We need a six-axis collaborative robot arm. We're a specialist maker selling through dealers, who build small cells for packing and machine tending. People work next to the arm without a fence, so it has to stop when it bumps someone, and nothing outside it may snag. Plan for 300 a year. It should carry 5 kg, with the load's centre on the tool axis and up to 50 mm off the tool face. Reach is 886.5 mm with the arm straight, from the shoulder's axis to the middle of the last wrist joint. Every axis should turn at least 155° either way; the control software can keep the arm off itself and the stand. Base, shoulder and elbow run at 150°/s, the three wrist axes at 180°/s. It should return to a point within 0.1 mm.

Two people lift it onto the stand, so keep it under 27 kg. The stand has four M8 threads on a 140 mm circle and two 8 mm dowels on the same circle, midway between threads. Tools fit ISO 9409-1-50-4-M6, and grippers plug into an eight-pin M8 socket beside it. Our cabinet sends 48 V DC and a CAN bus down one cable with a round shell-size-28 plug. Average use should be about 200 W. The surroundings are dusty and sometimes splashed: IP54.

If power fails, the arm must stay where it is, and someone must still be able to free a trapped person. Dealers do the repairs, so a technician with hand tools should be able to change a circuit board or a whole joint on site.

## Design

## What full stretch asks of each axis

The worst pose isn't the straight arm. With the wrist bent so that the tool points outward, the load's centre lies 408 + 376 + √(102.5² + 144²) = 961 mm from the shoulder. With estimated link masses:

9.81 × (9.2×0.204 + 3.7×0.60 + 1.5×0.784 + 1.5×0.843 + 0.7×0.904 + 5×0.961) ≈ 117 N m.

The same sum gives about 49 N m at the elbow, 10.4 at wrist 1 and 7.6 at wrist 2. The base and tool axes mostly accelerate. So there are two classes of joint, about ten to one in torque.

## Two joint sizes, six times one idea

| Option | At the brief's limits | Verdict |
|---|---|---|
| One large joint, used six times | a large joint's link weighs about 5 kg against 1.5; three more add some 10 kg, giving 34 | over 27 kg |
| One small joint, used six times | 14 N m against 117 | fails |
| Three large, three small | about 24 kg | chosen |

Each joint is a T-shaped housing: the output leaves one end, a cap closes the other, and a neighbouring link bolts to the side port. The links lie side by side, so the arm can fold. With 408 and 376 mm links and a 102.5 mm wrist offset, reach is 886.5 mm.

## Torque through the joint

A hollow 100:1 strain-wave gear gives the ratio in one stage and leaves the centre open for cables. At 150°/s its motor turns at 2,500 rpm; at 180°/s, at 3,000.

| | Base, shoulder, elbow | Wrist |
|---|---|---|
| Worst holding torque | 117 N m | 10.4 N m |
| Gear, lasting / peak | 140 / 204 N m | 14 / 36 N m |
| Motor, shut in (estimate), at 70% gear efficiency | 1.8 × 100 × 0.7 = 126 N m | 0.25 × 100 × 0.7 = 17.5 N m |
| Brake × 100 | 250 N m | 40 N m |
| Output bearing, tilt | 250 N m | 75 N m |

The base's bearing sees the shoulder's peak as tilt: √(204² + 25²) ≈ 206 N m, with 25 from the arm's sideways weight. The shoulder motor's margin is thin, and needs a heat test.

Gear, motor and front bearing sit in one carrier that slides into the housing as a cartridge. Twelve M4 screws clamp large gear and carrier to a 12 mm web: at 4 kN each and 0.15 friction, 12 × 4 × 0.15 × 51 = 367 N m. The air gap is only 0.5 mm a side, so the carrier's seats are bored in one chucking.

Each output has its own 20-bit encoder, on a tube that returns through the motor. One count at 923 mm, the farthest that the tool face reaches, is 2π × 923 / 2²⁰ = 0.0055 mm.

## Joining joints through an 11.5 mm gap

Only 11.5 mm separates a large housing's end from the link that it turns on. No driver reaches axial screws there. A larger bolted flange would stand out beyond the Ø118 housing.

A split V-clamp has tangential screws and stays within Ø112. With 5.1 kN in each of two M4 screws, which takes class 10.9 or 12.9, a class that the parts list must still name, it pulls 2π × 5.1 / (2 tan(15° + 8.5°)) ≈ 37 kN. Taking contact at the Ø92 rim, the joint opens at 37 × 92 / 4 ≈ 850 N m, and at 0.15 friction it slips round at 37 × 0.15 × 46 ≈ 255 N m, above the gear's peak of 204. A short pilot centres it, and one pin sets its angle. A rubber band covers it and seals against the turning housing.

## Links

The upper arm is an 88.9 × 4 tube. At its thinned ends, bored to 81.5, 204 N m gives 204,000 / 20,250 = 10 MPa, or about 30 beside the cross-pin hole. Under the 5 kg load the 215 mm tube bends through 37,000 × 215 / (69,000 × 963,000) = 0.00012 rad, roughly 0.1 mm at the tool. The forearm is 75 × 3. Both tubes are bonded over 25 mm spigots and cross-pinned. A hollow cast elbow turns the forearm away from its joint.

## What 300 arms a year allows

| Pieces | Material | Process and what it asks |
|---|---|---|
| Housings, 900 of each size | A356 | gravity die casting on a sand core; three machined ends |
| Base, elbow | A356 | sand casting on a core; 1.5° draft on the base |
| Caps, plug guard | ABS | injection moulding; even walls, draft |
| Carriers, bearing flanges, brackets, rings, collars, forearm fitting, tool flange | 6061-T6 | turned; all but the bearing flanges then drilled or milled |
| Clamp halves, wrist fitting | 7075-T6 | turned and grooved |
| Output flanges | C45 | turned; steel under the screw heads |
| Motor shafts | 42CrMo4 | turned, seats ground |
| Centre tubes | stainless 304 | turned, running surfaces ground |
| Link tubes | 6061-T6 | drawn tube, ends bored |
| Seam and wrist bands | EPDM | compression moulding |
| Cap gaskets; base gasket | foam; NBR | die cutting |
| Base cover | 5052-H32 | laser cutting |
| Wire bushes | acetal | turned |
| Circuit boards | FR4 | etched and reflowed |

Gears, motors, bearings, brakes, encoders, seals, connectors and fasteners are bought.

## Cables that twist with every axis

Seven harness segments link the base socket and the boards, through the centre tubes, side ports and links. The bores are 14 mm and 9 mm, reduced to 12.6 and 7.6 by acetal bushes where the wires twist. Each wire has its own plug, and the plugs pass one after another, so harnesses can be made and tested beforehand. On each board a tie takes the pull of the twisting wires off the plugs beside the centre tube.

Motors, brakes and logic have separate 48 V rails, which the cabinet must feed separately. A stop cuts the first two; springs close the brakes while logic and gripper stay alive. The brakes need 3×9 + 3×5 = 42 W at full power, so they are held open at a third of that.

The cabinet's plug stands 63 mm out of the base, where a sleeve could catch on its nut. A smooth guard with 2.5 mm walls covers it, held by two M3 screws on the base's boss. The cable leaves by a slot in the guard's end, and self-adhesive clips that come with the arm hold it to the stand; they aren't in the model or its parts list.

## Building and repairing it

The motor is built in its carrier, takes its gear, and enters the housing from the output end. The output flange and tube follow; brake, encoders and board go in from the cap end. The arm is then built upward from the base. At each joint the harness is passed through, the clamp closed and the band stretched over it. Caps go on last, and a key in two notches sets each zero. On the stand, the cabinet's plug goes in and its guard is lowered over it.

A joint's board is changed under its cap, and the tool's board inside the tool flange, once its clamp and ring are off. A joint comes off after unplugging its harness and opening the clamps or collar screws on both its sides.

## Check against the brief

| Target | Verdict |
|---|---|
| 300 a year | processes chosen for it; not costed |
| 5 kg, centre 50 mm out | gears meet it: 117 of 140 N m, 10.4 of 14; shoulder motor's heat to be tested |
| Reach 886.5 mm | met, 886.5 |
| 155° each way | met, limits at 175°; at 155° the folded elbow leaves about 30 mm between wrist 1 and the base joint's cap, with the tool turned away |
| 150 and 180°/s | met by ratio and motor speed, but contact limits keep the stretched or folding arm slower beside people; loaded cycle to be tested |
| 0.1 mm repeatability | encoder fine enough; arm to be tested |
| Under 27 kg | met by estimate, about 24 |
| Stand, tool, gripper and cabinet connections | faces and plugs met; supply missed for now, as the cabinet must split its 48 V into three rails, and the split and its pins have to be agreed with the cabinet's designers |
| 200 W average | to be tested |
| IP54 | caps, turning seams and sockets are sealed, but bolted metal faces meet without gaskets; to be tested |
| Holds without power | met, 250 against 117 N m and 40 against 10.4 |
| Freeing a person | missed for now with power, as the hold-to-run key that opens one axis's brake, and the brake rail that it feeds, have to be agreed with the cabinet's designers; missed without power, as a cap must come off first, which is slow, so every cap needs a sunk, sealed button that works the brake's hand release, while a second person holds the arm; the button's stroke, its force and its cover against a chance press have to be worked out with the brake's maker |
| Stops on contact | to be tested; sensed from motor current, where gear friction hides light touches, so the controller also compares each joint's two encoders, which show the gear's twist; the test must set a speed that keeps contact within ISO/TS 15066, well under 150°/s at full stretch, where the shoulder alone would move the load at 2.62 × 0.961 = 2.5 m/s, and elbow and wrist can add to it |
| No outside snags | met along the arm, and at the base with the plug under its guard and the cable clipped to the stand; missed at the tool, where the M8 socket stands out 10 mm and the gripper's lead is outside; a smooth guard must cover that plug too, with the lead clipped to the gripper, but beyond 102.5 − 38.5 = 64 mm from the tool axis it would hit wrist 1's housing when the tool is folded back, and the socket alone reaches 47.5, so guard, plug and lead have to be worked out together with the grippers |
| Repair with hand tools | met for boards and joints; bonded bearings need heat |

Two weak spots remain. The tubes pass about 40 mm apart, and the forearm clears the upper arm's collar by only about 27 mm, so a hand can be caught there. There are no hard stops either, so the twisting cables rely on software limits, and their life must be tested.

A wider gap at the elbow wouldn't be enough, as the folded wrist also comes within about 30 mm of the base joint's cap. So the controller folds the arm slowly and backs off at a touch, and the contact test must show that a hand caught at either place is pressed no harder than ISO/TS 15066 allows.

The model that follows doesn't yet have the release buttons or the guard for the tool's plug. These, the cabinet's three rails and release key, and the contact test hold up its release, as people work beside the arm.

design.py (build123d, millimetres) builds the pieces and their assembly, and ends with product, the parts list, where each made piece names the folder of its shop programs. Its other words: bodies: what moves as one, the first standing still; joins: how the copies of a body hold; joints: a tree, each at 0 in the pose drawn; couples: gears, screws, belts and cables; cables: drawn only; order: each copy with the way it comes from, and how far; show: about six seconds of the product at work; stands: false if it is held, hung or bolted down; mounted: what a wall, door or bench holds; hosted: borne by the machine named in part_of; part_of: the larger machine; carries: the load of its use; yearly: how many are made in a year; spec: the ratings, loads, sizes and flows of such a product; drives: what moves each axis; tools: tool points with their payload; unit: two parts of one bought reducer or screw. Part 1 of 3:

FILE: design.py
"""Six-axis collaborative arm, 5 kg at 886.5 mm: three large and three small hollow strain-wave joints."""
import functools
import math
from types import SimpleNamespace as Sizes

from build123d import *


# ---------------------------------------------------------------- links and pose
SHOULDER_HEIGHT = 122
UPPER_ARM = 408
FOREARM = 376
FOREARM_OFFSET = 121.5
TOOL_REACH = 94
POSE = {"shoulder": -6.5, "elbow": 73.5, "wrist 1": 22.5, "wrist 2": 90}  # from the arm standing straight up
SWING = 175
RATIO = 100

# ---------------------------------------------------------------- shop sizes
PITCH = {2: 0.4, 2.5: 0.45, 3: 0.5, 4: 0.7, 5: 0.8, 6: 1, 8: 1.25}
CLEAR = {2: 2.4, 2.5: 2.9, 3: 3.4, 4: 4.5, 5: 5.5, 6: 6.6, 8: 9}
COUNTERBORE = {3: 6, 5: 9, 6: 10.5}
SLIP = 0.04  # off the shaft of a pilot
SEAT_SLIP = 0.08  # off a pilot that enters a casting
BOND = 0.06  # play of a bonded seat
BEARING_BOND = 0.02  # play of a bearing ring that is held by retaining compound
PRESS = 0.02  # a dowel's hole is this much under where it is pressed, and over where it slips
KEY_PLAY = 0.1  # of a pin that only clocks what a pilot centres
FINE = 0.01  # play of a ground pilot, and of a bearing ring that slides
TIGHT = 0.03  # interference of a pressed seat
LEAD = 0.5  # lead-in chamfer
DRILL_POINT = 0.18  # of a 140 degree drill, in diameters
PORT_SCREWS = [quarter + side for quarter in range(0, 360, 90) for side in (-15, 15)]
PORT_DOWEL = 30
PILOT_HEIGHT = 3

# ---------------------------------------------------------------- the two joint sizes
# A joint's origin is where its port's axis crosses its own; +z points to the cap, +x out of the port.
LARGE = Sizes(
    name="Large", axes=(1, 2, 3),
    # outside
    barrel=118, port=114, blend=5, out=71, end=59.5, face=69.5, top=82, rim=45.8, slant=15.5, ring=116,
    wave=[(52, -56), (43, -41), (20, -28), (-16, -39), (-54, -56)], recess=1.2,
    cap_wall=2.5, cap_edge=6, cap_draft=2.5, bead=2.5, crease=40, facet=10, cap_circle=99, cap_screws=(45, 135, 225, 315), cap_screw=25, cap_pocket=1,
    # housing and port
    room=109, mouth=111, web=12, port_room=105, port_flange=10, pilot=64, port_circle=74, port_m=5, port_screw=12, grip=3.6, dowel=5,
    # coupling ring, output flange and the clamp that joins them
    lip_bore=52, hub=60, vee=92, neck=86.5, lip=1.5, clamp=112, clamp_m=4, clamp_screw=20, clamp_arm=50, clamp_seat=11, clamp_pocket=7.2,
    out_m=6, out_circle=46, out_screw=12, key_circle=68, boss=28, key=12,
    # gear unit, size 25
    gear_face=-59, gear_length=46, gear=110, nose=94, nose_length=5.5, bearing_width=18, race=76, case=87.5, cup=62, cup_boss=40, cup_seat=12, teeth=10,
    gear_circle=102, gear_m=4, gear_screws=12, gear_screw=25, gear_pin=(4, 16), o_ring=(72, 2), out_o_ring=(30, 1.5),
    # motor shaft, bearings and seals
    shaft_bore=19.5, wave_m=3, wave_circle=29.5, wave_screw=16, shoulder=38, rotor_seat=28, tail=24, flats=22.5,
    front=(35, 47, 7), rear=(25, 37, 7), seal=42, tube_seal=24, front_lip=1, flange=87,
    # motor, carrier and brake
    stator=85, stator_bore=56, stack=24, end_turn=4, overhang=3, carrier=93, carrier_flange=5, rear_wall=10,
    brake=84, brake_height=14, brake_circle=76, brake_m=4, brake_screw=35, brake_sink=0, lead_radius=37.5, lead_hole=7, lead_length=15,
    # centre tube, encoders and board
    tube=18, tube_bore=14, tail_bearing=(17, 23, 4), magnet=32, cavity=66, lug_fillet=6.5, board=88, board_hole=24, post_circle=76, post_m=3, bridge_y=-20,
    bus_wire=3.2, phase_wire=2, lead_lane=50.5, lay=8,
    # connectors: direction, radius of the mouth, width, depth, height
    sockets={"port": (0, 41, 18, 12, 6), "tube": (180, -20, 18, 12, 6), "motor": (270, 43, 13, 12, 6), "brake": (90, 44.5, 6, 6, 4),
             "output encoder": (150, 44.5, 8, 6, 3), "motor encoder": (210, 44.5, 8, 6, 3)},
    pole=Sizes(y=5.8, hole=2.8, plug=4.8), phase_pins=((-3.5, 1.8), (0, 1.8), (3.5, 1.8)),  # place across and hole
    rated=140, peak=204, speed=150)
SMALL = Sizes(
    name="Small", axes=(4, 5, 6),
    # outside
    barrel=77, port=74, blend=4, out=53, end=43, face=49.5, top=60, rim=31.3, slant=16, ring=75,
    wave=[(35, -41), (29, -30), (13, -23), (-12, -31), (-36, -41)], recess=1,
    cap_wall=2, cap_edge=2.5, cap_draft=1, bead=2.2, crease=28, facet=15, cap_circle=64, cap_screws=(60, 180, 300), cap_screw=20, cap_pocket=2.5,
    # housing and port
    room=70, mouth=71, web=8.5, port_room=67, port_flange=7, pilot=39, port_circle=45, port_m=3, port_screw=10, grip=4, dowel=3,
    # coupling ring, output flange and the clamp that joins them
    lip_bore=32, hub=37, vee=57, neck=53, lip=1.3, clamp=71, clamp_m=3, clamp_screw=12, clamp_arm=31.8, clamp_seat=6.5, clamp_pocket=5.7,
    out_m=3, out_circle=28, out_screw=12, key_circle=42, boss=18, key=10,
    # gear unit, size 14
    gear_face=-42.5, gear_length=34, gear=70, nose=57, nose_length=4, bearing_width=12.5, race=47, case=52.5, cup=37, cup_boss=24, cup_seat=9, teeth=6,
    gear_circle=64, gear_m=3, gear_screws=8, gear_screw=16, gear_pin=(3, 12), o_ring=(44, 1.5), out_o_ring=(20, 1),
    # motor shaft, bearings and seals
    shaft_bore=13, wave_m=2, wave_circle=20.5, wave_screw=10, shoulder=27, rotor_seat=19, tail=16.5, flats=15.5,
    front=(25, 32, 4), rear=(17, 23, 4), seal=32, tube_seal=16, front_lip=0.8, flange=52,
    # motor, carrier and brake
    stator=50, stator_bore=30, stack=12, end_turn=2.5, overhang=0, carrier=57, carrier_flange=3.5, rear_wall=6,
    brake=53, brake_height=10, brake_circle=46, brake_m=3, brake_screw=25, brake_sink=2, lead_radius=21, lead_hole=5, lead_length=10,
    # centre tube, encoders and board
    tube=12, tube_bore=9, tail_bearing=(12, 18, 4), magnet=21, cavity=39, lug_fillet=5.5, board=56, board_hole=13, post_circle=48, post_m=2.5, bridge_y=-13,
    bus_wire=2, phase_wire=1.2, lead_lane=32, lay=5.5,
    # connectors: direction, radius of the mouth, width, depth, height
    sockets={"port": (0, 25.5, 14, 8, 4), "tube": (180, -13, 14, 8, 4), "motor": (270, 27.5, 9, 8, 4), "brake": (90, 28, 6, 6, 4),
             "output encoder": (150, 28, 8, 6, 3), "motor encoder": (210, 28, 8, 6, 3)},
    pole=Sizes(y=4.8, hole=2, plug=3.2), phase_pins=((-2.5, 1.1), (0, 1.1), (2.5, 1.1)),  # place across and hole
    rated=14, peak=36, speed=180)
# The faces that the two links and the tool ring are screwed to
COLLAR_FACE = Sizes(pilot=LARGE.pilot, port_circle=99, port_m=5, port_screw=16, grip=6.5, dowel=5)
FITTING_FACE = Sizes(pilot=50, port_circle=60, port_m=3, port_screw=12, grip=4.5, dowel=3)
TOOL_FACE = Sizes(pilot=72, port_circle=64, port_m=3, port_screw=8, grip=PILOT_HEIGHT, dowel=3, key_circle=SMALL.key_circle)

CORE_FILLET = 1.5
RIM_HEIGHT = 2  # the bright edge of a coupling ring
GASKET, GASKET_GAP = 3, 2  # foam, free and fitted
BAND_STRETCH = 0.02
BAND_LIP = Sizes(height=1.6, press=0.4)  # a band's lip, and how far the face that it seals on bends it back
NOTCH = Sizes(d=2.5, deep=0.8, length=1.5, angle=270)  # the notches of housing and coupling ring line up at a joint's zero, and take a setting key
LEAD_SLOT = 7  # the way out for the motor encoder's flat lead
SKIRT, SKIRT_PLAY = 2.9, 0.7  # a cap's bead reaches down over its gasket, clear of the cast and painted barrel
CAP_POCKET = 8
CAP_WASHER = 0.5
PANEL = (24, 76, 0.4)  # name panel of the large cap
GROOVES = Sizes(count=10, step=5.5, width=2.5, depth=0.7, start=45)
WASHER = 0.6  # fitted height of a wave washer
CAVITY_HEIGHT, FLOOR = 6.5, 5  # of the encoder bracket
SPIGOT = 1.5  # of carrier and brake
MAGNET = Sizes(track=2, hub=3.2, m=2, screw=3)  # an encoder ring's height in two parts, and its set screw
MAGNET_SCREW = 90
DISC_FLOAT = 0.5  # the brake disc slides on its flats, this far below the motor encoder's ring
LEVER = Sizes(angle=180, reach=7, width=10, thick=2, z=6)  # a brake's hand release, in reach when the cap is off
HEAT_PAD = (64, 6.5, 7.5)  # leads the heat of the large board's bridge into the bracket
HEAT_PAD_SHIFT = 1  # outward from the bridge, so that the squeezed pad stays off the output encoder's ring
HEAD = Sizes(depth=6.5, width=16, height=3, holes=11, gap=0.5)  # encoder read head
POST, BOARD = 7, 1.6
PIN_ROW = 0.7  # a connector's pins stand this share of its depth behind its mouth
SIGNAL = Sizes(pins=4, pitch=1.25, hole=0.6, plug=5.8, wire=2)  # the middle plug of a bus connector
VEE = 15  # flank angle of the clamped flanges
CLAMP_SLIT, CLAMP_PLAY = 2.5, (0.2, 0.5)  # between the halves; to the ring's rim and to the housing
CLAMP_ROOM = 0.8  # a clamp's groove and bore are this much wider than the flanges' tips and necks
HUB_LAND = 2  # the pilot is this short, behind a thinner nose, so that it can't wedge
GEAR_PIN = 180
FLANGE_PLAY = 0.1  # the carrier seats on the gear, not on the bearing flange
FRONT_HUB = 55  # the large motor's winding overhangs this hub of the bearing flange
ROTOR_CUP = Sizes(hub=34, rim=45, web=6)  # the large rotor is hollow between its hub and its magnets' iron
GEAR_RECESS, WAVE_PILOT = 2.5, 2  # the wave generator lies this deep in the gear, and enters the motor shaft this far
RELIEF = (0.9, 0.3)  # width and depth of the wheel's run-out at a ground shoulder
SHAFT_SEAL_WIDTH, SEAL_WIDTH = 4, 3  # of the seals on the motor shaft and on the centre tube
TIE = Sizes(width=2.5, thick=1, hole=2.8, ahead=3.5)  # the cable tie in front of a bus connector
OUT_SCREWS = [angle + 22.5 for angle in range(0, 360, 45)]
KEY, KEY_HOLE = 225, 3.5  # angle, and depth in the ring: one pin, so that a joint goes on one way only
WAVE_SCREWS = (45, 135, 225, 315)
BRAKE_SCREWS = (0, 120, 240)
POSTS = (60, 180, 300)

for j in (LARGE, SMALL):  # heights along a joint's axis, from the output to the cap
    j.flange_z = -j.out + RIM_HEIGHT
    j.clamp_height = -j.end - j.flange_z - sum(CLAMP_PLAY)
    j.seam_z = j.flange_z + CLAMP_PLAY[0] + j.clamp_height / 2
    j.gear_screw_z = j.gear_face + 1.5 + j.nose_length
    j.carrier_z = j.gear_face + j.bearing_width
    j.web_z = j.carrier_z + j.carrier_flange
    j.gear_back = j.gear_face + j.gear_length
    j.shaft_z = j.gear_back - GEAR_RECESS
    j.seal_z = j.shaft_z + 0.5
    j.front_z = j.seal_z + SHAFT_SEAL_WIDTH + j.front_lip
    j.front_top = j.front_z + j.front[2]
    j.flange_top = j.front_top - j.overhang
    j.stack_z = j.flange_top + 0.5 + j.end_turn
    j.wall_z = j.stack_z + j.stack + j.end_turn + 0.5
    j.brake_z = j.wall_z + j.rear_wall
    j.bracket_z = j.brake_z + j.brake_height
    j.floor_z = j.bracket_z + CAVITY_HEIGHT
    j.floor_top = j.floor_z + FLOOR
    j.magnet_z = j.floor_top + 0.4
    j.motor_magnet_z = j.bracket_z + 0.7
    j.tube_z = j.flange_z + 3
    j.board_z = j.floor_top + POST
    j.head_radius = j.magnet / 2 + HEAD.gap + HEAD.depth / 2
    j.magnet_seat = j.tail_bearing[0] - 0.5
    j.motor_magnet_seat = j.tail - 0.5
    j.wave_z = j.shaft_z - j.teeth
    j.bundle = 2 * j.pole.y + j.bus_wire
    j.signal_pins = [((k - (SIGNAL.pins - 1) / 2) * SIGNAL.pitch, SIGNAL.hole) for k in range(SIGNAL.pins)]
    j.bus_pins = [(-j.pole.y, j.pole.hole), *j.signal_pins, (j.pole.y, j.pole.hole)]
    j.bus_plugs = [(-j.pole.y, j.pole.plug), (0, SIGNAL.plug), (j.pole.y, j.pole.plug)]
    j.port_faces = (j, COLLAR_FACE) if j is LARGE else (j,)
    j.gear_angles = [360 / j.gear_screws * (k + 0.5) for k in range(j.gear_screws)]

# ---------------------------------------------------------------- base
BASE_D, BASE_PLATE, BASE_NECK, BASE_DRAFT, BASE_FILLET = 169, 19, 116, 1.5, 2
BASE_TOP = SHOULDER_HEIGHT - LARGE.out
BOLT_CIRCLE, BOLT_SEAT, BOLT_POCKET, BOLT_FLARE = 140, 10, 9, 35
BOLTS = (45, 135, 225, 315)
BOLT_LENGTH = 20
BASE_DOWEL, BASE_DOWEL_CIRCLE = 8, 140
BOSS_WIDTH, BOSS_TOP, BOSS_FACE = 43, 42, 83
SOCKET_Z, SOCKET_HOLE, SOCKET_FLANGE, SOCKET_SCREWS = 21, 24, 38, 30
BASE_ROOM, BASE_VAULT, TUNNEL_WIDTH, TUNNEL_END, TUNNEL_TOP = 96, (26, 36), 29, 74, 34
COVER_D, COVER_T, COVER_GAP, COVER_TONGUE, COVER_CIRCLE = 116, 3, 0.4, (38, 79), 105
COVER_SCREWS = (45, 135, 225, 315)
COVER_GASKET, COVER_GASKET_GAP = 1, 0.8  # rubber, free and fitted
EARTH_AT = (0, -56)
GUARD = Sizes(wall=2.5, width=BOSS_WIDTH + 6.2, top=BOSS_TOP + 2.5, end=153, back=65, skirt=22, foot=1, corner=8, edge=4, slot=14, screws=((-15, -70), (15, -70)))  # over the base plug

# ---------------------------------------------------------------- upper arm, elbow, forearm, tool flange
UPPER_TUBE, UPPER_WALL = 88.9, 4
COLLAR_LENGTH, COLLAR_NECK, COLLAR_LAND = 27, 92, 5
TUBE_SPIGOT, TUBE_BOND, TUBE_SEAT = 25, 0.2, (0.6, 26)  # the ends are bored this much wider and this deep
TUBE_PIN = Sizes(d=5, length=8, inset=12.5, upper=0, fore=180)  # a flush cross pin clocks and locks each bonded end, on the far side
COLLAR_BORE, COLLAR_FLOOR = 56, 3
FORE_TUBE, FORE_WALL, FITTING_RIM, FITTING_BORE = 75, 3, 3, 50
WRIST_GAP = SMALL.clamp_height + 2 * CLAMP_PLAY[0]  # the band at the forearm's end
WRIST_RING = Sizes(height=WRIST_GAP / 2, rim=1.5, grip=2, screw=8, key=8)  # under that band
ELBOW_RISE, ELBOW_RUN, ELBOW_WALL = FOREARM_OFFSET - LARGE.out, 64, 4.5
ELBOW_FLANGES = (16, 11)
ELBOW_ROWS = [  # inner point, outer point (along the forearm, along the joint), half width
    ((58, 0), (-58, 0), 58), ((58, 2), (-56, 20), 57), ((58, 4), (-46, 44), 54), ((58, 6), (-27, 66), 49.5),
    ((59.5, 8), (-1, 81), 45), ((61.5, 10), (30, 88), 41), ((ELBOW_RUN, 12), (ELBOW_RUN, 89), 38.5)]
UPPER_LENGTH = UPPER_ARM - 2 * (LARGE.face + COLLAR_LENGTH)
FORE_LENGTH = FOREARM - ELBOW_RUN - FITTING_RIM - SMALL.face - WRIST_GAP - WRIST_RING.rim
TOOL_LENGTH, TOOL_STEP = TOOL_REACH - SMALL.out, 6.5
TOOL_RIM, TOOL_RECESS, TOOL_CIRCLE, TOOL_M, TOOL_PIN = 63, (31.5, 6), 50, 6, 6  # ISO 9409-1-50-4-M6
TOOL_SCREWS = (45, 135, 225, 315)
TOOL_SOCKET_Z, TOOL_SOCKET_SEAT, TOOL_SOCKET_SPOT = -18, 36.5, 13
TOOL_ROOM, TOOL_BORE, TOOL_SEAM = 28, 50, 0.1  # the tool ring seats on its pilot's face, not on the rim
TOOL_BOARD, TOOL_POST_CIRCLE, TOOL_POSTS = 46, 36, (90, 220, 320)
TOOL_BOARD_Z = -TOOL_ROOM + POST
TOOL_SOCKETS = {"tube": (0, -12.5, *SMALL.sockets["tube"][2:]), "tool": (180, 14, 12, 6, 3)}
TOOL_PLUGS = ((-2.8, 4.8), (2.8, 4.8))  # two plugs, each small enough for the socket's tapped hole

UP = (Align.CENTER, Align.CENTER, Align.MIN)
DOWN = (Align.CENTER, Align.CENTER, Align.MAX)
FLIP = Rot(180, 0, 0)


# ---------------------------------------------------------------- drawing aids
def polar(radius, angle):
    return radius * math.cos(math.radians(angle)), radius * math.sin(math.radians(angle))


def circle_of(diameter, angles, z=0):
    return [Pos(*polar(diameter / 2, angle), z) for angle in angles]


def facing_out(radius, angles, z):
    """Places on a cylinder, their z pointing away from its axis."""
    return [Rot(0, 0, angle) * Pos(radius, 0, z) * Rot(0, 90, 0) for angle in angles]


def flipped(places):
    return [place * FLIP for place in places]


def chamfered(corners):
    """(radius, z) points from (diameter, z) corners; a third number chamfers its corner."""
    points, flat = [], [(c[0] / 2, c[1]) for c in corners]
    for k, (corner, here) in enumerate(zip(corners, flat)):
        if len(corner) == 2:
            points.append(here)
            continue
        for other in (flat[k - 1], flat[(k + 1) % len(flat)]):
            share = corner[2] / math.dist(here, other)
            points.append(tuple(a + (b - a) * share for a, b in zip(here, other)))
    return points


def half_section(corners):
    with BuildSketch(Plane.XZ) as section:
        with BuildLine():
            Polyline(chamfered(corners), close=True)
        make_face()
    return section.sketch


def turned(corners):
    with BuildPart() as piece:
        revolve(half_section(corners), Axis.Z)
    return piece.part


def annulus(inner, outer, z0, z1, edge=0):
    extra = (edge,) if edge else ()
    return [(inner, z0, *extra), (outer, z0, *extra), (outer, z1, *extra), (inner, z1, *extra)]


def bore(places, diameter, depth):
    """Flat-bottomed holes, down from each place."""
    with Locations(*places):
        Cylinder(diameter / 2, depth, align=DOWN, mode=Mode.SUBTRACT)


def drill_depth(m, depth):
    return depth + 3 * PITCH[m]


def blind(places, diameter, depth, core, core_depth):
    """Tapped or reamed holes, with the drilled hole and its point beyond."""
    tool = turned([(0, 0), (diameter, 0), (diameter, -depth), (core, -depth), (core, -core_depth), (0, -core_depth - DRILL_POINT * core)])
    with Locations(*places):
        add(tool, mode=Mode.SUBTRACT)


def tapped(places, m, depth):
    blind(places, m, depth, m - PITCH[m], drill_depth(m, depth))


def reamed(places, diameter, depth):
    blind(places, diameter, depth, diameter - 0.2, depth + 1)


def countersink(places, m, depth):
    wide = 2.24 * m + 0.4
    tool = turned([(0, 1), (wide + 2, 1), (CLEAR[m], (CLEAR[m] - wide) / 2), (CLEAR[m], -depth), (0, -depth)])
    with Locations(*places):
        add(tool, mode=Mode.SUBTRACT)


def flank(j, diameter):
    """How thick a clamped flange is at that diameter."""
    return j.lip + (j.vee - diameter) / 2 * math.tan(math.radians(VEE))


def notch_place(diameter, z):
    return circle_of(diameter + NOTCH.d - 2 * NOTCH.deep, [NOTCH.angle], z)


def pilot_bore(j, depth):
    """The seat in a port, down from its face."""
    return [(0, 0), (j.pilot + 2 * LEAD, 0), (j.pilot, -LEAD), (j.pilot, -depth), (0, -depth)]


def port_thread(j):
    return j.port_screw - j.grip + 1.5 * PITCH[j.port_m]


def port_holes(j, face):
    tapped([face * place for place in circle_of(j.port_circle, PORT_SCREWS)], j.port_m, port_thread(j))
    reamed([face * place for place in circle_of(j.port_circle, [PORT_DOWEL])], j.dowel - PRESS, j.dowel + 1)


def blind_port(j, face, depth):
    """Pilot seat, screw circle and dowel hole in a solid face."""
    with Locations(face):
        add(turned(pilot_bore(j, depth)), mode=Mode.SUBTRACT)
    port_holes(j, face)


def port_face(j):
    return Plane((j.face, 0, 0), x_dir=(0, 0, 1), z_dir=(1, 0, 0)).location


def rim_plane(j, lift=0):
    cos, sin = polar(1, j.slant)
    return Plane((0, 0, j.rim + lift), x_dir=(cos, 0, sin), z_dir=(-sin, 0, cos))


def rim_ellipse(j, radius, lift):
    """What a cylinder of that radius shows in the slanted rim."""
    with BuildSketch(rim_plane(j, lift)) as section:
        Ellipse(radius / polar(1, j.slant)[0], radius)
    return section.sketch


# ---------------------------------------------------------------- housings
@functools.cache
def housing_skin(j_name, stock=0):
    """The T with its blend and the two wave-shaped recesses; stock lengthens its three ends."""
    j = JOINT_SIZES[j_name]
    with BuildPart() as recess:
        with BuildSketch(Plane.XZ):
            with BuildLine():
                Spline(j.wave)
                Line(j.wave[0], j.wave[-1])
            make_face()
        extrude(amount=j.barrel, both=True)
        Cylinder(j.barrel / 2 - j.recess, 2 * j.barrel, mode=Mode.SUBTRACT)
    with BuildPart() as skin:
        Cylinder(j.barrel / 2, 2 * j.barrel, rotation=(0, 0, 180))
        with BuildSketch(Plane.YZ):
            Circle(j.port / 2)
        extrude(amount=j.face + stock)
        fillet([e for e in skin.edges() if e.geom_type not in (GeomType.LINE, GeomType.CIRCLE)], j.blend)
        split(bisect_by=Plane.XY.offset(-j.end - stock))
        split(bisect_by=rim_plane(j, stock), keep=Keep.BOTTOM)
        add(recess.part, mode=Mode.SUBTRACT)
    return skin.part


def housing_room(j, stock=0, reach=5):
    """The T-shaped hollow, less the web that carries the gear; stock narrows the seats, reach is how far it passes the ends."""
    seat, front, back = j.carrier - 2 * stock, j.web_z - stock, j.web_z + j.web
    with BuildPart() as port:
        with BuildSketch(Plane.YZ):
            Circle(j.port_room / 2)
        extrude(amount=j.face - j.port_flange)
        fillet(port.edges().sort_by(Axis.X)[-1], CORE_FILLET)
        revolve(half_section(annulus(seat, j.mouth + 3, j.web_z, back)), Axis.Z, mode=Mode.SUBTRACT)
        if stock:
            revolve(half_section(annulus(seat, j.mouth - 0.5, front, j.web_z)), Axis.Z, mode=Mode.SUBTRACT)
    with BuildPart() as room:
        with BuildSketch(Plane.XZ) as section:
            mouth = (j.room - stock) / 2
            Polygon((0, -j.end - reach), (mouth, -j.end - reach), (mouth, front), (seat / 2, front), (seat / 2, back), (j.room / 2, back),
                    (j.room / 2, j.top + reach), (0, j.top + reach), align=None)
            corners = [(j.room / 2, back), (mouth, front)] if stock else [(j.room / 2, back)]
            fillet([section.vertices().sort_by_distance(corner)[0] for corner in corners], CORE_FILLET)
        revolve(axis=Axis.Z)
        add(port.part)
        with BuildSketch(Plane.YZ.offset(j.face - j.port_flange - 1)):
            Circle(j.pilot / 2 - stock)
        extrude(amount=j.port_flange + 1 + reach)
    return room.part


def housing(j):
    face = port_face(j)
    with BuildPart() as piece:
        add(housing_skin(j.name))
        add(housing_room(j), mode=Mode.SUBTRACT)
        revolve(half_section([(0, -j.end), (j.mouth + 2 * LEAD, -j.end), (j.mouth, -j.end + LEAD), (j.mouth, j.web_z),
                              (j.carrier + 2 * LEAD, j.web_z), (j.carrier, j.web_z + LEAD), (0, j.web_z + LEAD)]), Axis.Z, mode=Mode.SUBTRACT)
        bore(circle_of(j.gear_circle, j.gear_angles, j.web_z + j.web), j.gear_m, j.web)
        bore(circle_of(j.gear_circle, [GEAR_PIN], j.web_z + j.web), j.gear_pin[0] + PRESS, j.web)
        with Locations(face):
            add(turned(pilot_bore(j, 1)), mode=Mode.SUBTRACT)
        for pattern in j.port_faces:
            bore([face * place for place in circle_of(pattern.port_circle, PORT_SCREWS)], pattern.port_m, j.port_flange)
            bore([face * place for place in circle_of(pattern.port_circle, [PORT_DOWEL])], pattern.dowel - PRESS, j.port_flange)
        bore(flipped(notch_place(j.barrel, -j.end)), NOTCH.d, NOTCH.length)
    return piece.part


# ---------------------------------------------------------------- caps, gaskets, bands
def cap_body(j, inset):
    """The cap's drafted drum with its round edge and two facets, set in by inset."""
    taper = math.tan(math.radians(j.cap_draft))
    top, edge = j.top - inset, max(j.cap_edge - inset, 0.8)
    radius = j.barrel / 2 - inset
    with BuildPart() as body:
        with BuildSketch(Plane.XZ) as section:
            Polygon((0, 0), (radius + taper * (j.rim - 10), 0), (radius - taper * (top - j.rim + 10), top), (0, top), align=None)
            fillet(section.vertices().group_by(Axis.Y)[-1].sort_by(Axis.X)[-1], edge)
        revolve(axis=Axis.Z)
        for side in ((0, 180) if j is LARGE else (90, 270)):
            split(bisect_by=Plane(Rot(0, 0, side) * Pos(j.crease, 0, top) * Rot(0, j.facet, 0)), keep=Keep.BOTTOM)
    return body.part


@functools.cache
def cap_skin(j_name):
    """The cap as a solid, down to the lower edge of its bead."""
    j = JOINT_SIZES[j_name]
    radius, seat = j.barrel / 2, GASKET_GAP
    rows = [(j.bead, -SKIRT), (0.97 * j.bead, -1.2), (0.82 * j.bead, 0.4), (0.3 * j.bead, 1.8), (-0.9 * j.bead, 2.6)]
    with BuildPart() as skin:
        add(cap_body(j, 0))
        split(bisect_by=rim_plane(j, seat - 1))
        loft([rim_ellipse(j, radius + out, seat + lift) for out, lift in rows])
    return skin.part


def cap_recesses(j):
    """Screw pockets, and the large cap's name panel and grooves."""
    wide, deep = CAP_POCKET, j.cap_pocket
    with BuildPart() as recesses:
        with Locations(*circle_of(j.cap_circle, j.cap_screws, j.top - deep)):
            Cone(wide / 2 - 0.2, wide / 2, deep + 1, align=UP)
        if j is LARGE:
            with BuildSketch(Plane.XY.offset(j.top - PANEL[2])):
                RectangleRounded(PANEL[0], PANEL[1], 4)
            extrude(amount=2)
            with BuildSketch(Plane.XY.offset(j.top - GROOVES.depth)):
                for k in range(GROOVES.count):
                    x = (k - (GROOVES.count - 1) / 2) * GROOVES.step
                    y = math.sqrt(GROOVES.start ** 2 - x * x) + 7
                    with Locations((x, y), (x, -y)):
                        SlotOverall(16, GROOVES.width, rotation=90)
            extrude(amount=2)
    return recesses.part


def cap_hollow(j):
    """All that the cap leaves open from below: its room between the screw bosses, the screw holes and the step for the gasket."""
    radius, under = j.cap_circle / 2, j.top - j.cap_pocket - j.cap_wall
    boss = turned([(0, j.floor_top), (6.4, j.floor_top), (7, under), (CAP_POCKET + 3, under), (CAP_POCKET + 3.3, j.top), (0, j.top)])
    with BuildPart() as hollow:
        add(cap_body(j, j.cap_wall))
        with Locations(*circle_of(j.cap_circle, j.cap_screws)):
            add(boss, mode=Mode.SUBTRACT)
        for angle in j.cap_screws:  # ribs tie the bosses to the wall
            with BuildSketch(Plane(Rot(0, 0, angle) * Pos(radius + 2, 0, 0) * Rot(0, 90, 0) * Rot(0, 0, 90))):
                rib_z, half = j.floor_top + 4, 0.7 if j is LARGE else 2.2
                Polygon((-half, rib_z), (half, rib_z), (half + 0.25, j.top), (-half - 0.25, j.top), align=None)
            extrude(amount=10, mode=Mode.SUBTRACT)
        with Locations(*circle_of(j.cap_circle, j.cap_screws, j.floor_top)):
            Cone(CLEAR[3] / 2 + 0.2, CLEAR[3] / 2, j.top - j.cap_pocket - j.floor_top, align=UP)
        extrude(rim_ellipse(j, j.barrel / 2 + SKIRT_PLAY, GASKET_GAP), amount=SKIRT + 1, dir=(0, 0, -1))
    return hollow.part


def cap(j):
    with BuildPart() as piece:
        add(cap_skin(j.name))
        add(cap_hollow(j), mode=Mode.SUBTRACT)
        add(cap_recesses(j), mode=Mode.SUBTRACT)
    return piece.part


def gasket_radii(j):
    """Half axes of the gasket's outline and of its hole."""
    stretch = 1 / polar(1, j.slant)[0]
    return [(radius * stretch, radius) for radius in (j.barrel / 2 - 0.1, j.barrel / 2 - 3.4)]


def gasket(j):
    outline, hole = gasket_radii(j)
    with BuildPart() as piece:
        with BuildSketch():
            Ellipse(*outline)
            Ellipse(*hole, mode=Mode.SUBTRACT)
        extrude(amount=GASKET)
    return piece.part


def band_section(j):
    """A rubber ring, smaller than its seat, with a fine step beside the bright rim; its lip runs in silicone grease on the housing's end and presses the band onto that rim."""
    root, tip, hole = -j.end - BAND_LIP.height, -j.end + BAND_LIP.press, j.clamp * (1 - BAND_STRETCH)
    return [(hole, j.flange_z), (j.ring - 1.6, j.flange_z), (j.ring - 1.6, j.flange_z + 0.8), (j.ring, j.flange_z + 1.4), (j.ring, root + 0.6), (j.ring - 1, root + 0.6),
            (j.ring - 2, root), (j.clamp + 1, root), (j.ring - 1, tip), (j.ring - 3, tip), (j.clamp - 1.2, root), (hole, root)]


# ---------------------------------------------------------------- the output side of a joint
def ring_seat(j, seam, depth, under):
    """From a ring's clamped face inward: the seat for the hub, and the bore through its own pilot."""
    return [(j.vee, seam, 0.2), (j.hub, seam, 0.3), (j.hub, seam - depth - 0.3), (j.lip_bore, seam - depth - 0.3, 0.3), (j.lip_bore, under, LEAD)]


def coupling_ring_section(j, pilot):
    face, under = -j.out, -j.out - PILOT_HEIGHT
    return [(pilot - SEAT_SLIP, under, LEAD), (pilot - SEAT_SLIP, face), (j.ring, face, 0.3), (j.ring, j.flange_z, 0.3), (j.neck, j.flange_z),
            (j.neck, j.seam_z - flank(j, j.neck)), (j.vee, j.seam_z - j.lip), *ring_seat(j, j.seam_z, j.seam_z - j.flange_z, under)]


def button_pocket(m):
    return round(1.9 * m + 0.5, 1)


def ring_holes(j, seam, height, grip):
    """Screws and dowel toward the port, and the hole for the key pin."""
    screws = circle_of(j.port_circle, PORT_SCREWS, seam)
    bore(screws, CLEAR[j.port_m], height)
    bore(screws, button_pocket(j.port_m), height - grip)
    bore(circle_of(j.port_circle, [PORT_DOWEL], seam), j.dowel + KEY_PLAY, height)
    reamed(circle_of(j.key_circle, [KEY], seam), j.dowel + KEY_PLAY, KEY_HOLE)


def ring_height(j, face):
    """From the clamped face to the one that the ring's screws press on its seat."""
    return j.seam_z + j.out + (PILOT_HEIGHT if face.pilot > face.port_circle else 0)


def coupling_ring(j, face):
    with BuildPart() as piece:
        revolve(half_section(coupling_ring_section(j, face.pilot)), Axis.Z)
        ring_holes(face, j.seam_z, ring_height(j, face), face.grip)
        bore(notch_place(j.ring, j.flange_z), NOTCH.d, RIM_HEIGHT)
    return piece.part


def clamp_section(j):
    """The groove bears on both flanks, clear of the flanges' tips and necks."""
    hole, root, half = j.neck + CLAMP_ROOM, j.vee + CLAMP_ROOM, j.clamp_height / 2
    return [(hole, -half, 0.3), (j.clamp, -half, 0.3), (j.clamp, half, 0.3), (hole, half, 0.3),
            (hole, flank(j, hole)), (root, flank(j, root)), (root, -flank(j, root)), (hole, -flank(j, hole))]


def clamp_place(j, side, y):
    """On the axis of a clamp screw, looking toward +y; its head is on side 1 of a half, its thread on side -1."""
    return Pos(side * j.clamp_arm, y, 0) * Rot(-90, 0, 0)


def clamp_thread(j):
    return j.clamp_screw - j.clamp_seat - CLAMP_SLIT / 2 + 1.5 * PITCH[j.clamp_m]


def clamp_half(j):
    """Two like halves and two screws draw the flanges together: with 37 kN on the large joints, which keeps them shut to 850 N m, and with 20 kN and 270 N m on the small."""
    with BuildPart() as piece:
        revolve(half_section(clamp_section(j)), Axis.Z)
        split(bisect_by=Plane.XZ.offset(-CLAMP_SLIT / 2), keep=Keep.BOTTOM)
        bore([clamp_place(j, 1, j.clamp_seat)], CLEAR[j.clamp_m], j.clamp_seat)
        with BuildSketch(clamp_place(j, 1, j.clamp_seat)):  # the pocket for the head opens outward
            with Locations((j.clamp_pocket, 0)):
                SlotCenterToCenter(2 * j.clamp_pocket, j.clamp_pocket)
        extrude(amount=j.clamp / 2, mode=Mode.SUBTRACT)
        tapped([clamp_place(j, -1, CLAMP_SLIT / 2) * FLIP], j.clamp_m, clamp_thread(j))
    return piece.part


def clamp_places(j, seam):
    """The two halves about a seam, and their screws."""
    halves = [seam * Rot(0, 0, angle) for angle in (0, 180)]
    return halves, [half * clamp_place(j, 1, j.clamp_seat) for half in halves]


def key_reach(j):
    """How far the key pin stands out of the output flange, on each side."""
    return (j.key - j.gear_face + j.seam_z) / 2


def bush_collar(j):
    return j.tube_bore + 1.5


def output_flange_section(j):
    back, land, seat = j.gear_face + PILOT_HEIGHT, j.seam_z - HUB_LAND, j.tube - FINE - TIGHT
    return [(j.tube_bore, j.flange_z, 0.3), (j.hub - 1, j.flange_z, LEAD), (j.hub - 1, land - 0.5), (j.hub - SLIP, land), (j.hub - SLIP, j.seam_z), (j.vee, j.seam_z, 0.2),
            (j.vee, j.seam_z + j.lip), (j.neck, j.seam_z + flank(j, j.neck)), (j.neck, j.gear_face, LEAD), (j.boss - SLIP, j.gear_face), (j.boss - SLIP, back, LEAD),
            (seat, back, LEAD), (seat, j.tube_z), (bush_collar(j) + 0.1, j.tube_z), (bush_collar(j) + 0.1, j.tube_z - 1), (j.tube_bore, j.tube_z - 1)]


def output_flange(j):
    with BuildPart() as piece:
        revolve(half_section(output_flange_section(j)), Axis.Z)
        screws = flipped(circle_of(j.out_circle, OUT_SCREWS, j.flange_z))
        bore(screws, CLEAR[j.out_m], 20)
        bore(screws, COUNTERBORE[j.out_m], j.out_m + 0.2)
        bore(circle_of(j.key_circle, [KEY], j.gear_face), j.dowel - PRESS, j.gear_face - j.seam_z)
    return piece.part


def wire_bush_section(j):
    """Lines the output flange's mouth, where the wires twist; the centre tube's end holds its collar down."""
    hole, sleeve, collar, end, top = j.tube_bore - 1.4, j.tube_bore - 0.06, bush_collar(j), j.flange_z - 0.5, j.tube_z - 0.05
    return [(hole, end, 0.3), (sleeve, end, 0.2), (sleeve, j.tube_z - 1), (collar, j.tube_z - 1), (collar, top), (hole, top, 0.5)]


def tube_seats(j):
    """What is ground on the centre tube, for its pressed end, the seal and the tail bearing: diameter, from, to."""
    step = j.floor_z - 0.2
    return [(j.tube - FINE, j.tube_z, step), (j.tail_bearing[0] - FINE, step, j.magnet_z)] if j.tail_bearing[0] < j.tube else [(j.tube - FINE, j.tube_z, j.magnet_z)]


def centre_tube_section(j, stock=0):
    """stock is left on the diameters that are ground."""
    end, ground = j.magnet_z + MAGNET.track + MAGNET.hub, [(d + stock, z) for d, *ends in tube_seats(j) for z in ends]
    return [(j.tube_bore, j.tube_z, 0.3), (j.tube - 0.6, j.tube_z), (ground[0][0], j.tube_z + 1 + 2 * stock), *ground[1:],
            (j.magnet_seat - PRESS, j.magnet_z), (j.magnet_seat - PRESS, end, 0.3), (j.tube_bore, end, 0.3)]


# ---------------------------------------------------------------- the motor side of a joint
def ground_seats(j):
    """The seal's track and the two bearing seats (k5): diameter, from, to."""
    return [(j.front[0] - 0.05, j.shaft_z, j.front_z), (j.front[0] + 0.01, j.front_z, j.front_top), (j.rear[0] + 0.01, j.wall_z, j.wall_z + j.rear[2] + 1)]


def ground_bore(j):
    """The seat for the wave generator's pilot and, behind it, the tube seal: diameter, from, to."""
    return j.tube_seal, j.shaft_z, j.shaft_z + WAVE_PILOT + 0.3 + SEAL_WIDTH


def reliefs(j):
    """The wheel's run-outs at the two shoulders: root diameter, from, to."""
    _, (front, _, front_end), (rear, rear_end, _) = ground_seats(j)
    return [(front - 2 * RELIEF[1], front_end - RELIEF[0], front_end), (rear - 2 * RELIEF[1], rear_end, rear_end + RELIEF[0])]


def motor_shaft_section(j, stock=0):
    """stock is left on the diameters that are ground. Bearings, seal and wave generator all come off over the ends, and the rotor stays."""
    end, tail, seal_top = j.floor_z - 0.5, j.wall_z + j.rear[2] + 1, ground_bore(j)[2]
    track, front, rear = (seat[0] + stock for seat in ground_seats(j))
    return [(j.tube_seal - stock, j.shaft_z, 0.3), (track, j.shaft_z, LEAD), (track, j.front_z - 0.3), (front, j.front_z), (front, j.front_top), (j.shoulder, j.front_top),
            (j.shoulder, j.stack_z), (j.rotor_seat, j.stack_z), (j.rotor_seat, j.wall_z, 0.3), (rear, j.wall_z), (rear, tail - 0.6), (j.tail - PRESS, tail),
            (j.tail - PRESS, j.motor_magnet_z), (j.motor_magnet_seat - PRESS, j.motor_magnet_z), (j.motor_magnet_seat - PRESS, end, 0.3),
            (j.shaft_bore, end, 0.3), (j.shaft_bore, seal_top), (j.tube_seal - stock, seal_top)]


def wave_thread(j):
    return j.wave_screw - j.teeth + 1.5 * PITCH[j.wave_m]


def motor_shaft(j):
    with BuildPart() as piece:
        revolve(half_section(motor_shaft_section(j)), Axis.Z)
        for root, z0, z1 in reliefs(j):
            revolve(half_section(annulus(root, root + 2, z0, z1)), Axis.Z, mode=Mode.SUBTRACT)
        tapped(flipped(circle_of(j.wave_circle, WAVE_SCREWS, j.shaft_z)), j.wave_m, wave_thread(j))
        with Locations(*[(0, side * (j.flats / 2 + 2), j.brake_z + SPIGOT) for side in (1, -1)]):  # two flats drive the brake disc
            Box(j.tail, 4, j.floor_z - j.brake_z, align=UP, mode=Mode.SUBTRACT)
    return piece.part


def bearing_flange_section(j):
    """Pressed into the carrier, up to its shoulder, and shut in there by the gear. The front bearing is bonded in it, and takes the wave generator's thrust both ways."""
    face, lip_z, seat, bearing = j.gear_back + FLANGE_PLAY, j.front_z - j.front_lip, j.flange + TIGHT, j.front[1] + BEARING_BOND
    lip = [(j.seal - 2, j.front_z), (j.seal - 2, lip_z)]
    hub = [(FRONT_HUB, j.flange_top), (FRONT_HUB, j.front_top, 0.3)] if j.overhang else []
    return [(j.seal, j.seal_z, LEAD), (j.seal + 6, j.seal_z, 0.3), (j.seal + 6, face), (seat, face, LEAD), (seat, j.flange_top, 0.3), *hub,
            (bearing, j.front_top, 0.3), (bearing, j.front_z), *lip, (j.seal, lip_z)]


def carrier_section(j):
    """The seats for gear, bearing flange, stator and rear bearing are bored in one chucking; the rear bearing slides in its seat, under the wave washer."""
    seat, pocket, spigot = j.web_z + j.web, j.wall_z + j.rear[2] + WASHER, j.rear[1] + 6
    stack_top = j.stack_z + j.stack
    return [(j.case, j.carrier_z, 1), (j.gear, j.carrier_z, 0.3), (j.gear, j.web_z, LEAD), (j.carrier - SEAT_SLIP, j.web_z), (j.carrier - SEAT_SLIP, seat), (j.carrier - 1, seat + 2),
            (j.carrier - 1, j.brake_z, LEAD), (spigot - SLIP, j.brake_z), (spigot - SLIP, j.brake_z + SPIGOT, 0.3), (j.rear[1] - 3, j.brake_z + SPIGOT, 0.3),
            (j.rear[1] - 3, pocket), (j.rear[1] + FINE, pocket), (j.rear[1] + FINE, j.wall_z, LEAD), (j.stator - 2, j.wall_z), (j.stator - 2, stack_top),
            (j.stator + BOND, stack_top), (j.stator + BOND, j.flange_top, 0.2), (j.flange, j.flange_top), (j.flange, j.gear_back + 1), (j.case, j.gear_back + 0.2)]


def plug_slot(j):
    """The motor's plug passes the carrier's rear wall here."""
    with BuildSketch() as slot:
        with Locations(Rot(0, 0, j.sockets["motor"][0]) * Pos(j.lead_radius, 0)):
            SlotOverall(j.lead_length, j.lead_hole, rotation=90)
    return slot.sketch


def carrier(j):
    with BuildPart() as piece:
        revolve(half_section(carrier_section(j)), Axis.Z)
        bore(circle_of(j.gear_circle, j.gear_angles, j.web_z), CLEAR[j.gear_m], j.carrier_flange)
        bore(circle_of(j.gear_circle, [GEAR_PIN], j.web_z), j.gear_pin[0] - PRESS, j.carrier_flange)
        bore(circle_of(j.brake_circle, BRAKE_SCREWS, j.brake_z), j.brake_m, j.rear_wall)
        extrude(Pos(0, 0, j.wall_z) * plug_slot(j), amount=j.rear_wall, mode=Mode.SUBTRACT)
    return piece.part


def head_place(j, which):
    """A read head's seat: the output encoder's on the bracket's floor, the motor encoder's under it."""
    place = Rot(0, 0, j.sockets[which][0]) * Pos(j.head_radius, 0, 0)
    return place * Pos(0, 0, j.floor_top) if which == "output encoder" else place * Pos(0, 0, j.floor_z) * FLIP


def head_screws(j, which, z=0):
    return [head_place(j, which) * Pos(0, side * HEAD.holes / 2, z) for side in (1, -1)]


def bracket_section(j):
    across, (_, outside, width) = j.cap_circle + 7, j.tail_bearing
    return [(j.cavity, j.bracket_z, 0.3), (j.brake, j.bracket_z, 0.3), (j.brake, j.floor_z), (across, j.floor_z), (across, j.floor_top), (outside - 2, j.floor_top, 0.2),
            (outside - 2, j.floor_z + width), (outside - FINE, j.floor_z + width), (outside - FINE, j.floor_z, 0.3), (j.cavity, j.floor_z)]


def lead_slot(j):
    """The way for the motor's wires past brake and bracket."""
    with BuildSketch() as slot:
        with Locations(Rot(0, 0, j.sockets["motor"][0]) * Pos(j.lead_radius + 1.5 + 10, 0)):
            SlotCenterToCenter(20, j.lead_hole + 1)
    return slot.sketch


def hub_slots(j):
    """The leads whose slots run right through the bracket's hub, and their widths; the small hub is too thin to keep a wall behind the motor's wires."""
    return {"motor encoder": LEAD_SLOT, **({"motor": j.lead_hole + 1} if j is SMALL else {})}


def bracket_outline(j):
    """A disc with a lug for each cap screw."""
    with BuildSketch() as outline:
        Circle(j.brake / 2 + 0.5)
        for angle in j.cap_screws:
            with Locations(Rot(0, 0, angle) * Pos(j.cap_circle / 2 - 6, 0)):
                SlotCenterToCenter(12, 6.4)
        fillet([v for v in outline.vertices() if abs(math.hypot(v.X, v.Y) - j.brake / 2 - 0.5) < 0.01 and len(
            [e for e in outline.edges().filter_by(GeomType.LINE) if v in e.vertices()]) == 1], j.lug_fillet)
    return outline.sketch


def bracket(j):
    with BuildPart() as piece:
        revolve(half_section(bracket_section(j)), Axis.Z)
        extrude(Pos(0, 0, j.bracket_z) * bracket_outline(j), amount=j.floor_top - j.bracket_z, mode=Mode.INTERSECT)
        extrude(Pos(0, 0, j.bracket_z) * lead_slot(j), amount=j.floor_top - j.bracket_z, mode=Mode.SUBTRACT)
        bore(circle_of(j.brake_circle, BRAKE_SCREWS, j.floor_top), CLEAR[j.brake_m], 20)
        if j.brake_sink:
            bore(circle_of(j.brake_circle, BRAKE_SCREWS, j.floor_top), COUNTERBORE[j.brake_m], j.brake_sink)
        bore(circle_of(j.cap_circle, j.cap_screws, j.floor_top), 3, FLOOR)
        bore(circle_of(j.post_circle, POSTS, j.floor_top), j.post_m, 20)
        bore(head_screws(j, "output encoder") + head_screws(j, "motor encoder"), 2, FLOOR)
        for which, width in hub_slots(j).items():
            with Locations(Rot(0, 0, j.sockets[which][0]) * Pos(j.cavity / 2 - 2, 0, j.bracket_z)):
                Box(j.brake / 2, width, CAVITY_HEIGHT, align=(Align.MIN, Align.CENTER, Align.MIN), mode=Mode.SUBTRACT)
    return piece.part


def tie_place(socket, board_z):
    return socket_place(socket, board_z) * Pos(TIE.ahead, 0, 0)


def tie_holes(j, socket):
    return [tie_place(socket, -BOARD) * Pos(0, side * (j.bundle + TIE.thick) / 2, 0) for side in (1, -1)]


def board(diameter, hole, circle, angles, m, sockets, ties):
    """sockets pairs each through-hole connector with its pins."""
    with BuildPart() as piece:
        with BuildSketch():
            Circle(diameter / 2)
            if hole:
                Circle(hole / 2, mode=Mode.SUBTRACT)
            with Locations(*circle_of(circle, angles)):
                Circle(m / 2 + 0.1, mode=Mode.SUBTRACT)
            with Locations(*ties):
                Circle(TIE.hole / 2, mode=Mode.SUBTRACT)
            for socket, pins in sockets:
                for y, pin in pins:
                    with Locations(socket_place(socket, -BOARD) * Pos(-PIN_ROW * socket[3], y)):
                        Circle(pin / 2, mode=Mode.SUBTRACT)
        extrude(amount=BOARD)
    return piece.part


def drive_board(j):
    sockets = [(j.sockets["port"], j.bus_pins), (j.sockets["tube"], j.bus_pins), (j.sockets["motor"], j.phase_pins)]
    return board(j.board, j.board_hole, j.post_circle, POSTS, j.post_m, sockets, tie_holes(j, j.sockets["tube"]))


# ---------------------------------------------------------------- base
def base_skin(stock=0):
    """Plate, neck and the socket's boss, drafted upward; stock is added to the top and the underside."""
    lean = math.tan(math.radians(BASE_DRAFT))
    with BuildPart() as skin:
        with BuildSketch(Plane.XZ) as section:
            Polygon((0, -stock), (BASE_D / 2 + lean * stock, -stock), (BASE_D / 2 - lean * BASE_PLATE, BASE_PLATE), (BASE_NECK / 2 + lean * (BASE_TOP - BASE_PLATE), BASE_PLATE),
                    (BASE_NECK / 2 - lean * stock, BASE_TOP + stock), (0, BASE_TOP + stock), align=None)
            fillet(section.vertices().group_by(Axis.Y)[1], BASE_FILLET)
        revolve(axis=Axis.Z)
        with BuildSketch(Plane.XZ.offset(BASE_NECK / 2 - 12)) as section:
            foot, top = BOSS_WIDTH / 2 + lean * stock, BOSS_WIDTH / 2 - lean * BOSS_TOP
            Polygon((-foot, -stock), (foot, -stock), (top, BOSS_TOP), (-top, BOSS_TOP), align=None)
            fillet(section.vertices().group_by(Axis.Y)[-1], 2.5)
        extrude(amount=BOSS_FACE - BASE_NECK / 2 + 18)
        fillet(skin.edges(Select.NEW).filter_by_position(Axis.Z, 1, BASE_TOP), BASE_FILLET)
    return skin.part


def base_room():
    """The hollow under the neck, and the tunnel from it to the socket."""
    lean = math.tan(math.radians(2))
    with BuildPart() as tunnel:
        with BuildSketch(Plane.XY.offset(-5)):
            with Locations((0, -TUNNEL_END / 2)):
                RectangleRounded(TUNNEL_WIDTH, TUNNEL_END, 5)
        extrude(amount=TUNNEL_TOP + 5, taper=2)
        fillet(tunnel.edges().group_by(Axis.Z)[-1], 2)
    with BuildPart() as room:
        with BuildSketch(Plane.XZ) as section:
            wide, narrow, (shoulder, throat) = BASE_ROOM / 2, LARGE.pilot / 2 - 2, BASE_VAULT
            Polygon((0, -5), (wide + 5 * lean, -5), (wide - shoulder * lean, shoulder), (narrow, throat), (narrow - 20 * lean, throat + 20), (0, throat + 20), align=None)
            fillet(section.vertices().filter_by_position(Axis.Y, shoulder, throat), 4)
        revolve(axis=Axis.Z)
        add(tunnel.part)
    return room.part


def bolt_pocket():
    """The notch round a hold-down bolt, flared toward the rim; the bolt is at its origin and +x points outward."""
    reach = 22
    x, y = polar(BOLT_POCKET, 90 + BOLT_FLARE)
    dx, dy = polar(reach, BOLT_FLARE)
    with BuildSketch() as notch:
        with BuildLine():
            ThreePointArc((x, y), (-BOLT_POCKET, 0), (x, -y))
            Polyline((x, -y), (x + dx + 4, -y - dy - 4 * dy / dx), (x + dx + 4, y + dy + 4 * dy / dx), (x, y))
        make_face()
    return notch.sketch


def cover_outline(gap=0):
    with BuildSketch() as outline:
        Circle(COVER_D / 2 - gap)
        with Locations((0, -COVER_TONGUE[1] / 2)):
            RectangleRounded(COVER_TONGUE[0] - 2 * gap, COVER_TONGUE[1] - 2 * gap, 6.5 - gap)
    return outline.sketch


BASE_FACE = Pos(0, 0, BASE_TOP) * Rot(0, 0, 90)
SOCKET_FACE = Plane((0, -BOSS_FACE, SOCKET_Z), x_dir=(1, 0, 0), z_dir=(0, -1, 0)).location
SOCKET_HOLES = [Pos(x * SOCKET_SCREWS / 2, y * SOCKET_SCREWS / 2, 0) for x in (1, -1) for y in (1, -1)]
COVER_RECESS = COVER_T + COVER_GASKET_GAP + 0.3

COVER_Z = COVER_RECESS - COVER_GASKET_GAP - COVER_T


def make_base():
    with BuildPart() as piece:
        add(base_skin())
        split(bisect_by=Plane.XZ.offset(BOSS_FACE), keep=Keep.BOTTOM)
        add(base_room(), mode=Mode.SUBTRACT)
        blind_port(LARGE, BASE_FACE, BASE_TOP)
        for angle in BOLTS:
            extrude(Rot(0, 0, angle) * Pos(BOLT_CIRCLE / 2, 0, BOLT_SEAT) * bolt_pocket(), amount=BASE_PLATE, dir=(0, 0, 1), mode=Mode.SUBTRACT)
        bore(circle_of(BOLT_CIRCLE, BOLTS, BOLT_SEAT), CLEAR[8], BOLT_SEAT)
        bore(circle_of(BASE_DOWEL_CIRCLE, (0, 180), BASE_PLATE), BASE_DOWEL, BASE_PLATE)
        bore([SOCKET_FACE], SOCKET_HOLE, BOSS_FACE - TUNNEL_END + 6)
        tapped([SOCKET_FACE * place for place in SOCKET_HOLES], 3, 6)
        extrude(cover_outline(), amount=COVER_RECESS, mode=Mode.SUBTRACT)
        tapped(flipped(circle_of(COVER_CIRCLE, COVER_SCREWS, COVER_RECESS)), 3, 6)
        tapped([Pos(*EARTH_AT, TUNNEL_TOP) * FLIP], 3, 5)
        tapped([Pos(x, y, BOSS_TOP) for x, y in GUARD.screws], 3, 6)
    return piece.part


def make_base_cover():
    with BuildPart() as piece:
        extrude(cover_outline(COVER_GAP), amount=COVER_T)
        countersink(flipped(circle_of(COVER_CIRCLE, COVER_SCREWS)), 3, COVER_T)
    return piece.part


def cover_opening():
    with BuildSketch() as opening:
        Circle(BASE_ROOM / 2 + 0.5)
        with Locations((0, -TUNNEL_END / 2)):
            RectangleRounded(TUNNEL_WIDTH, TUNNEL_END, 5)
    return opening.sketch


def make_base_cover_gasket():
    with BuildPart() as piece:
        extrude(cover_outline(COVER_GAP), amount=COVER_GASKET)
        extrude(cover_opening(), amount=COVER_GASKET, mode=Mode.SUBTRACT)
        bore(circle_of(COVER_CIRCLE, COVER_SCREWS, COVER_GASKET), CLEAR[3], COVER_GASKET)
    return piece.part


def guard_body(inset):
    """The plug guard as a drafted block with round edges, set in by inset."""
    with BuildPart() as body:
        with BuildSketch():
            with Locations((0, -GUARD.end / 2)):
                RectangleRounded(GUARD.width - 2 * inset, GUARD.end - 2 * inset, GUARD.corner - inset)
        extrude(amount=GUARD.top - inset, taper=BASE_DRAFT)
        fillet(body.edges().group_by(Axis.Z)[-1], GUARD.edge - inset)
    return body.part


def make_plug_guard():
    """A hood that is lowered over the socket's boss and the plug; the cable leaves by the slot in its end."""
    with BuildPart() as piece:
        add(guard_body(0))
        add(guard_body(GUARD.wall), mode=Mode.SUBTRACT)
        split(bisect_by=Plane.XY.offset(GUARD.foot))
        split(bisect_by=Plane.XZ.offset(GUARD.back))
        with Locations((0, -BOSS_FACE - 0.5, 0)):  # clear of the base's plate
            Box(2 * GUARD.width, BOSS_FACE, GUARD.skirt, align=(Align.CENTER, Align.MIN, Align.MIN), mode=Mode.SUBTRACT)
        with BuildSketch(Plane.XZ.offset(GUARD.end - 10)):
            SlotCenterToCenter(2 * SOCKET_Z, GUARD.slot, rotation=90)
        extrude(amount=20, mode=Mode.SUBTRACT)
        bore([Pos(x, y, GUARD.top) for x, y in GUARD.screws], CLEAR[3], GUARD.wall)
    return piece.part


# ---------------------------------------------------------------- upper arm, elbow and forearm
def tube_seat(diameter, wall):
    return diameter - 2 * wall + TUBE_SEAT[0]


def pin_places(diameter, angle, *heights):
    """Where cross pins meet the outside of a tube or spigot."""
    return [place for z in heights for place in facing_out(diameter / 2, [angle], z)]


def spigot_pin(diameter, wall, angle, shoulder):
    return pin_places(tube_seat(diameter, wall) - TUBE_BOND, angle, shoulder + TUBE_PIN.inset)


def tube_pins(diameter, angle, length):
    return pin_places(diameter, angle, TUBE_PIN.inset, length - TUBE_PIN.inset)


COLLAR_PIN = spigot_pin(UPPER_TUBE, UPPER_WALL, TUBE_PIN.upper, COLLAR_LENGTH)
FITTING_PIN = spigot_pin(FORE_TUBE, FORE_WALL, TUBE_PIN.fore, FITTING_RIM)
WRIST_PIN = spigot_pin(FORE_TUBE, FORE_WALL, TUBE_PIN.fore, WRIST_GAP + WRIST_RING.rim)
UPPER_PINS = tube_pins(UPPER_TUBE, TUBE_PIN.upper, UPPER_LENGTH)
FORE_PINS = tube_pins(FORE_TUBE, TUBE_PIN.fore, FORE_LENGTH)


def collar_section():
    """The flare is drawn as its chord; collar_flare() gives its two arcs."""
    j, spigot, end = LARGE, tube_seat(UPPER_TUBE, UPPER_WALL) - TUBE_BOND, COLLAR_LENGTH + TUBE_SPIGOT
    return [(COLLAR_BORE, -PILOT_HEIGHT, LEAD), (j.pilot - SEAT_SLIP, -PILOT_HEIGHT, LEAD), (j.pilot - SEAT_SLIP, 0), (j.port, 0, LEAD), (j.port, COLLAR_LAND),
            (COLLAR_NECK, COLLAR_LENGTH - 1), (COLLAR_NECK - 1, COLLAR_LENGTH), (spigot, COLLAR_LENGTH), (spigot, end, 1), (spigot - 7, end, LEAD),
            (spigot - 7, COLLAR_FLOOR), (COLLAR_BORE, COLLAR_FLOOR, LEAD)]


def collar_flare():
    """Start, turning point and end of the flare, and the radius of its round and of its hollow arc."""
    return (LARGE.port / 2, COLLAR_LAND), (50, 20), (COLLAR_NECK / 2, COLLAR_LENGTH - 1), 20, 16


def make_collar():
    j, points = COLLAR_FACE, chamfered(collar_section())
    start, turn, end, round_arc, hollow_arc = collar_flare()
    with BuildPart() as piece:
        with BuildSketch(Plane.XZ):
            with BuildLine():
                Polyline(points[points.index(end):] + points[:points.index(start) + 1])
                RadiusArc(start, turn, -round_arc)
                RadiusArc(turn, end, hollow_arc)
            make_face()
        revolve(axis=Axis.Z)
        screws = circle_of(j.port_circle, PORT_SCREWS, COLLAR_LENGTH)
        bore(screws, CLEAR[j.port_m], COLLAR_LENGTH)
        bore(screws, COUNTERBORE[j.port_m], COLLAR_LENGTH - j.grip)
        reamed(flipped(circle_of(j.port_circle, [PORT_DOWEL])), j.dowel + PRESS, j.dowel + 1.5)
        bore(COLLAR_PIN, TUBE_PIN.d - PRESS, TUBE_PIN.length)
    return piece.part


def tube_section(diameter, wall, length):
    hole, seat, depth = diameter - 2 * wall, tube_seat(diameter, wall), TUBE_SEAT[1]
    return [(seat, 0, 0.4), (diameter, 0, 0.4), (diameter, length, 0.4), (seat, length, 0.4), (seat, length - depth), (hole, length - depth - 1), (hole, depth + 1), (seat, depth)]


def link_tube(diameter, wall, length, pins):
    with BuildPart() as piece:
        revolve(half_section(tube_section(diameter, wall, length)), Axis.Z)
        bore(pins, TUBE_PIN.d + PRESS, TUBE_PIN.length)
    return piece.part


def make_upper_arm_tube():
    return link_tube(UPPER_TUBE, UPPER_WALL, UPPER_LENGTH, UPPER_PINS)


def make_forearm_tube():
    return link_tube(FORE_TUBE, FORE_WALL, FORE_LENGTH, FORE_PINS)


def fitting_section():
    j, spigot, end = FITTING_FACE, tube_seat(FORE_TUBE, FORE_WALL) - TUBE_BOND, FITTING_RIM + TUBE_SPIGOT
    return [(44, -PILOT_HEIGHT, LEAD), (j.pilot - SEAT_SLIP, -PILOT_HEIGHT, LEAD), (j.pilot - SEAT_SLIP, 0), (FORE_TUBE, 0, 0.4), (FORE_TUBE, FITTING_RIM, 0.4),
            (spigot, FITTING_RIM), (spigot, end, LEAD), (FITTING_BORE, end, LEAD), (FITTING_BORE, 3), (44, 0)]


def make_forearm_fitting():
    j, end = FITTING_FACE, FITTING_RIM + TUBE_SPIGOT
    with BuildPart() as piece:
        revolve(half_section(fitting_section()), Axis.Z)
        screws = circle_of(j.port_circle, PORT_SCREWS, end)
        bore(screws, CLEAR[j.port_m], end)
        bore(screws, COUNTERBORE[j.port_m], end - j.grip)
        reamed(flipped(circle_of(j.port_circle, [PORT_DOWEL])), j.dowel + PRESS, j.dowel + 1.5)
        bore(FITTING_PIN, TUBE_PIN.d - PRESS, (FORE_TUBE - FITTING_BORE) / 2)
    return piece.part


def wrist_ring_section():
    j, seam = SMALL, WRIST_RING.height
    return [(j.pilot - SEAT_SLIP, -PILOT_HEIGHT, LEAD), (j.pilot - SEAT_SLIP, 0), (j.neck, 0, 0.2), (j.neck, seam - flank(j, j.neck)), (j.vee, seam - j.lip),
            *ring_seat(j, seam, HUB_LAND, -PILOT_HEIGHT)]


def make_wrist_ring():  # J4 comes off the forearm here
    with BuildPart() as piece:
        revolve(half_section(wrist_ring_section()), Axis.Z)
        ring_holes(SMALL, WRIST_RING.height, WRIST_RING.height, WRIST_RING.grip)
    return piece.part
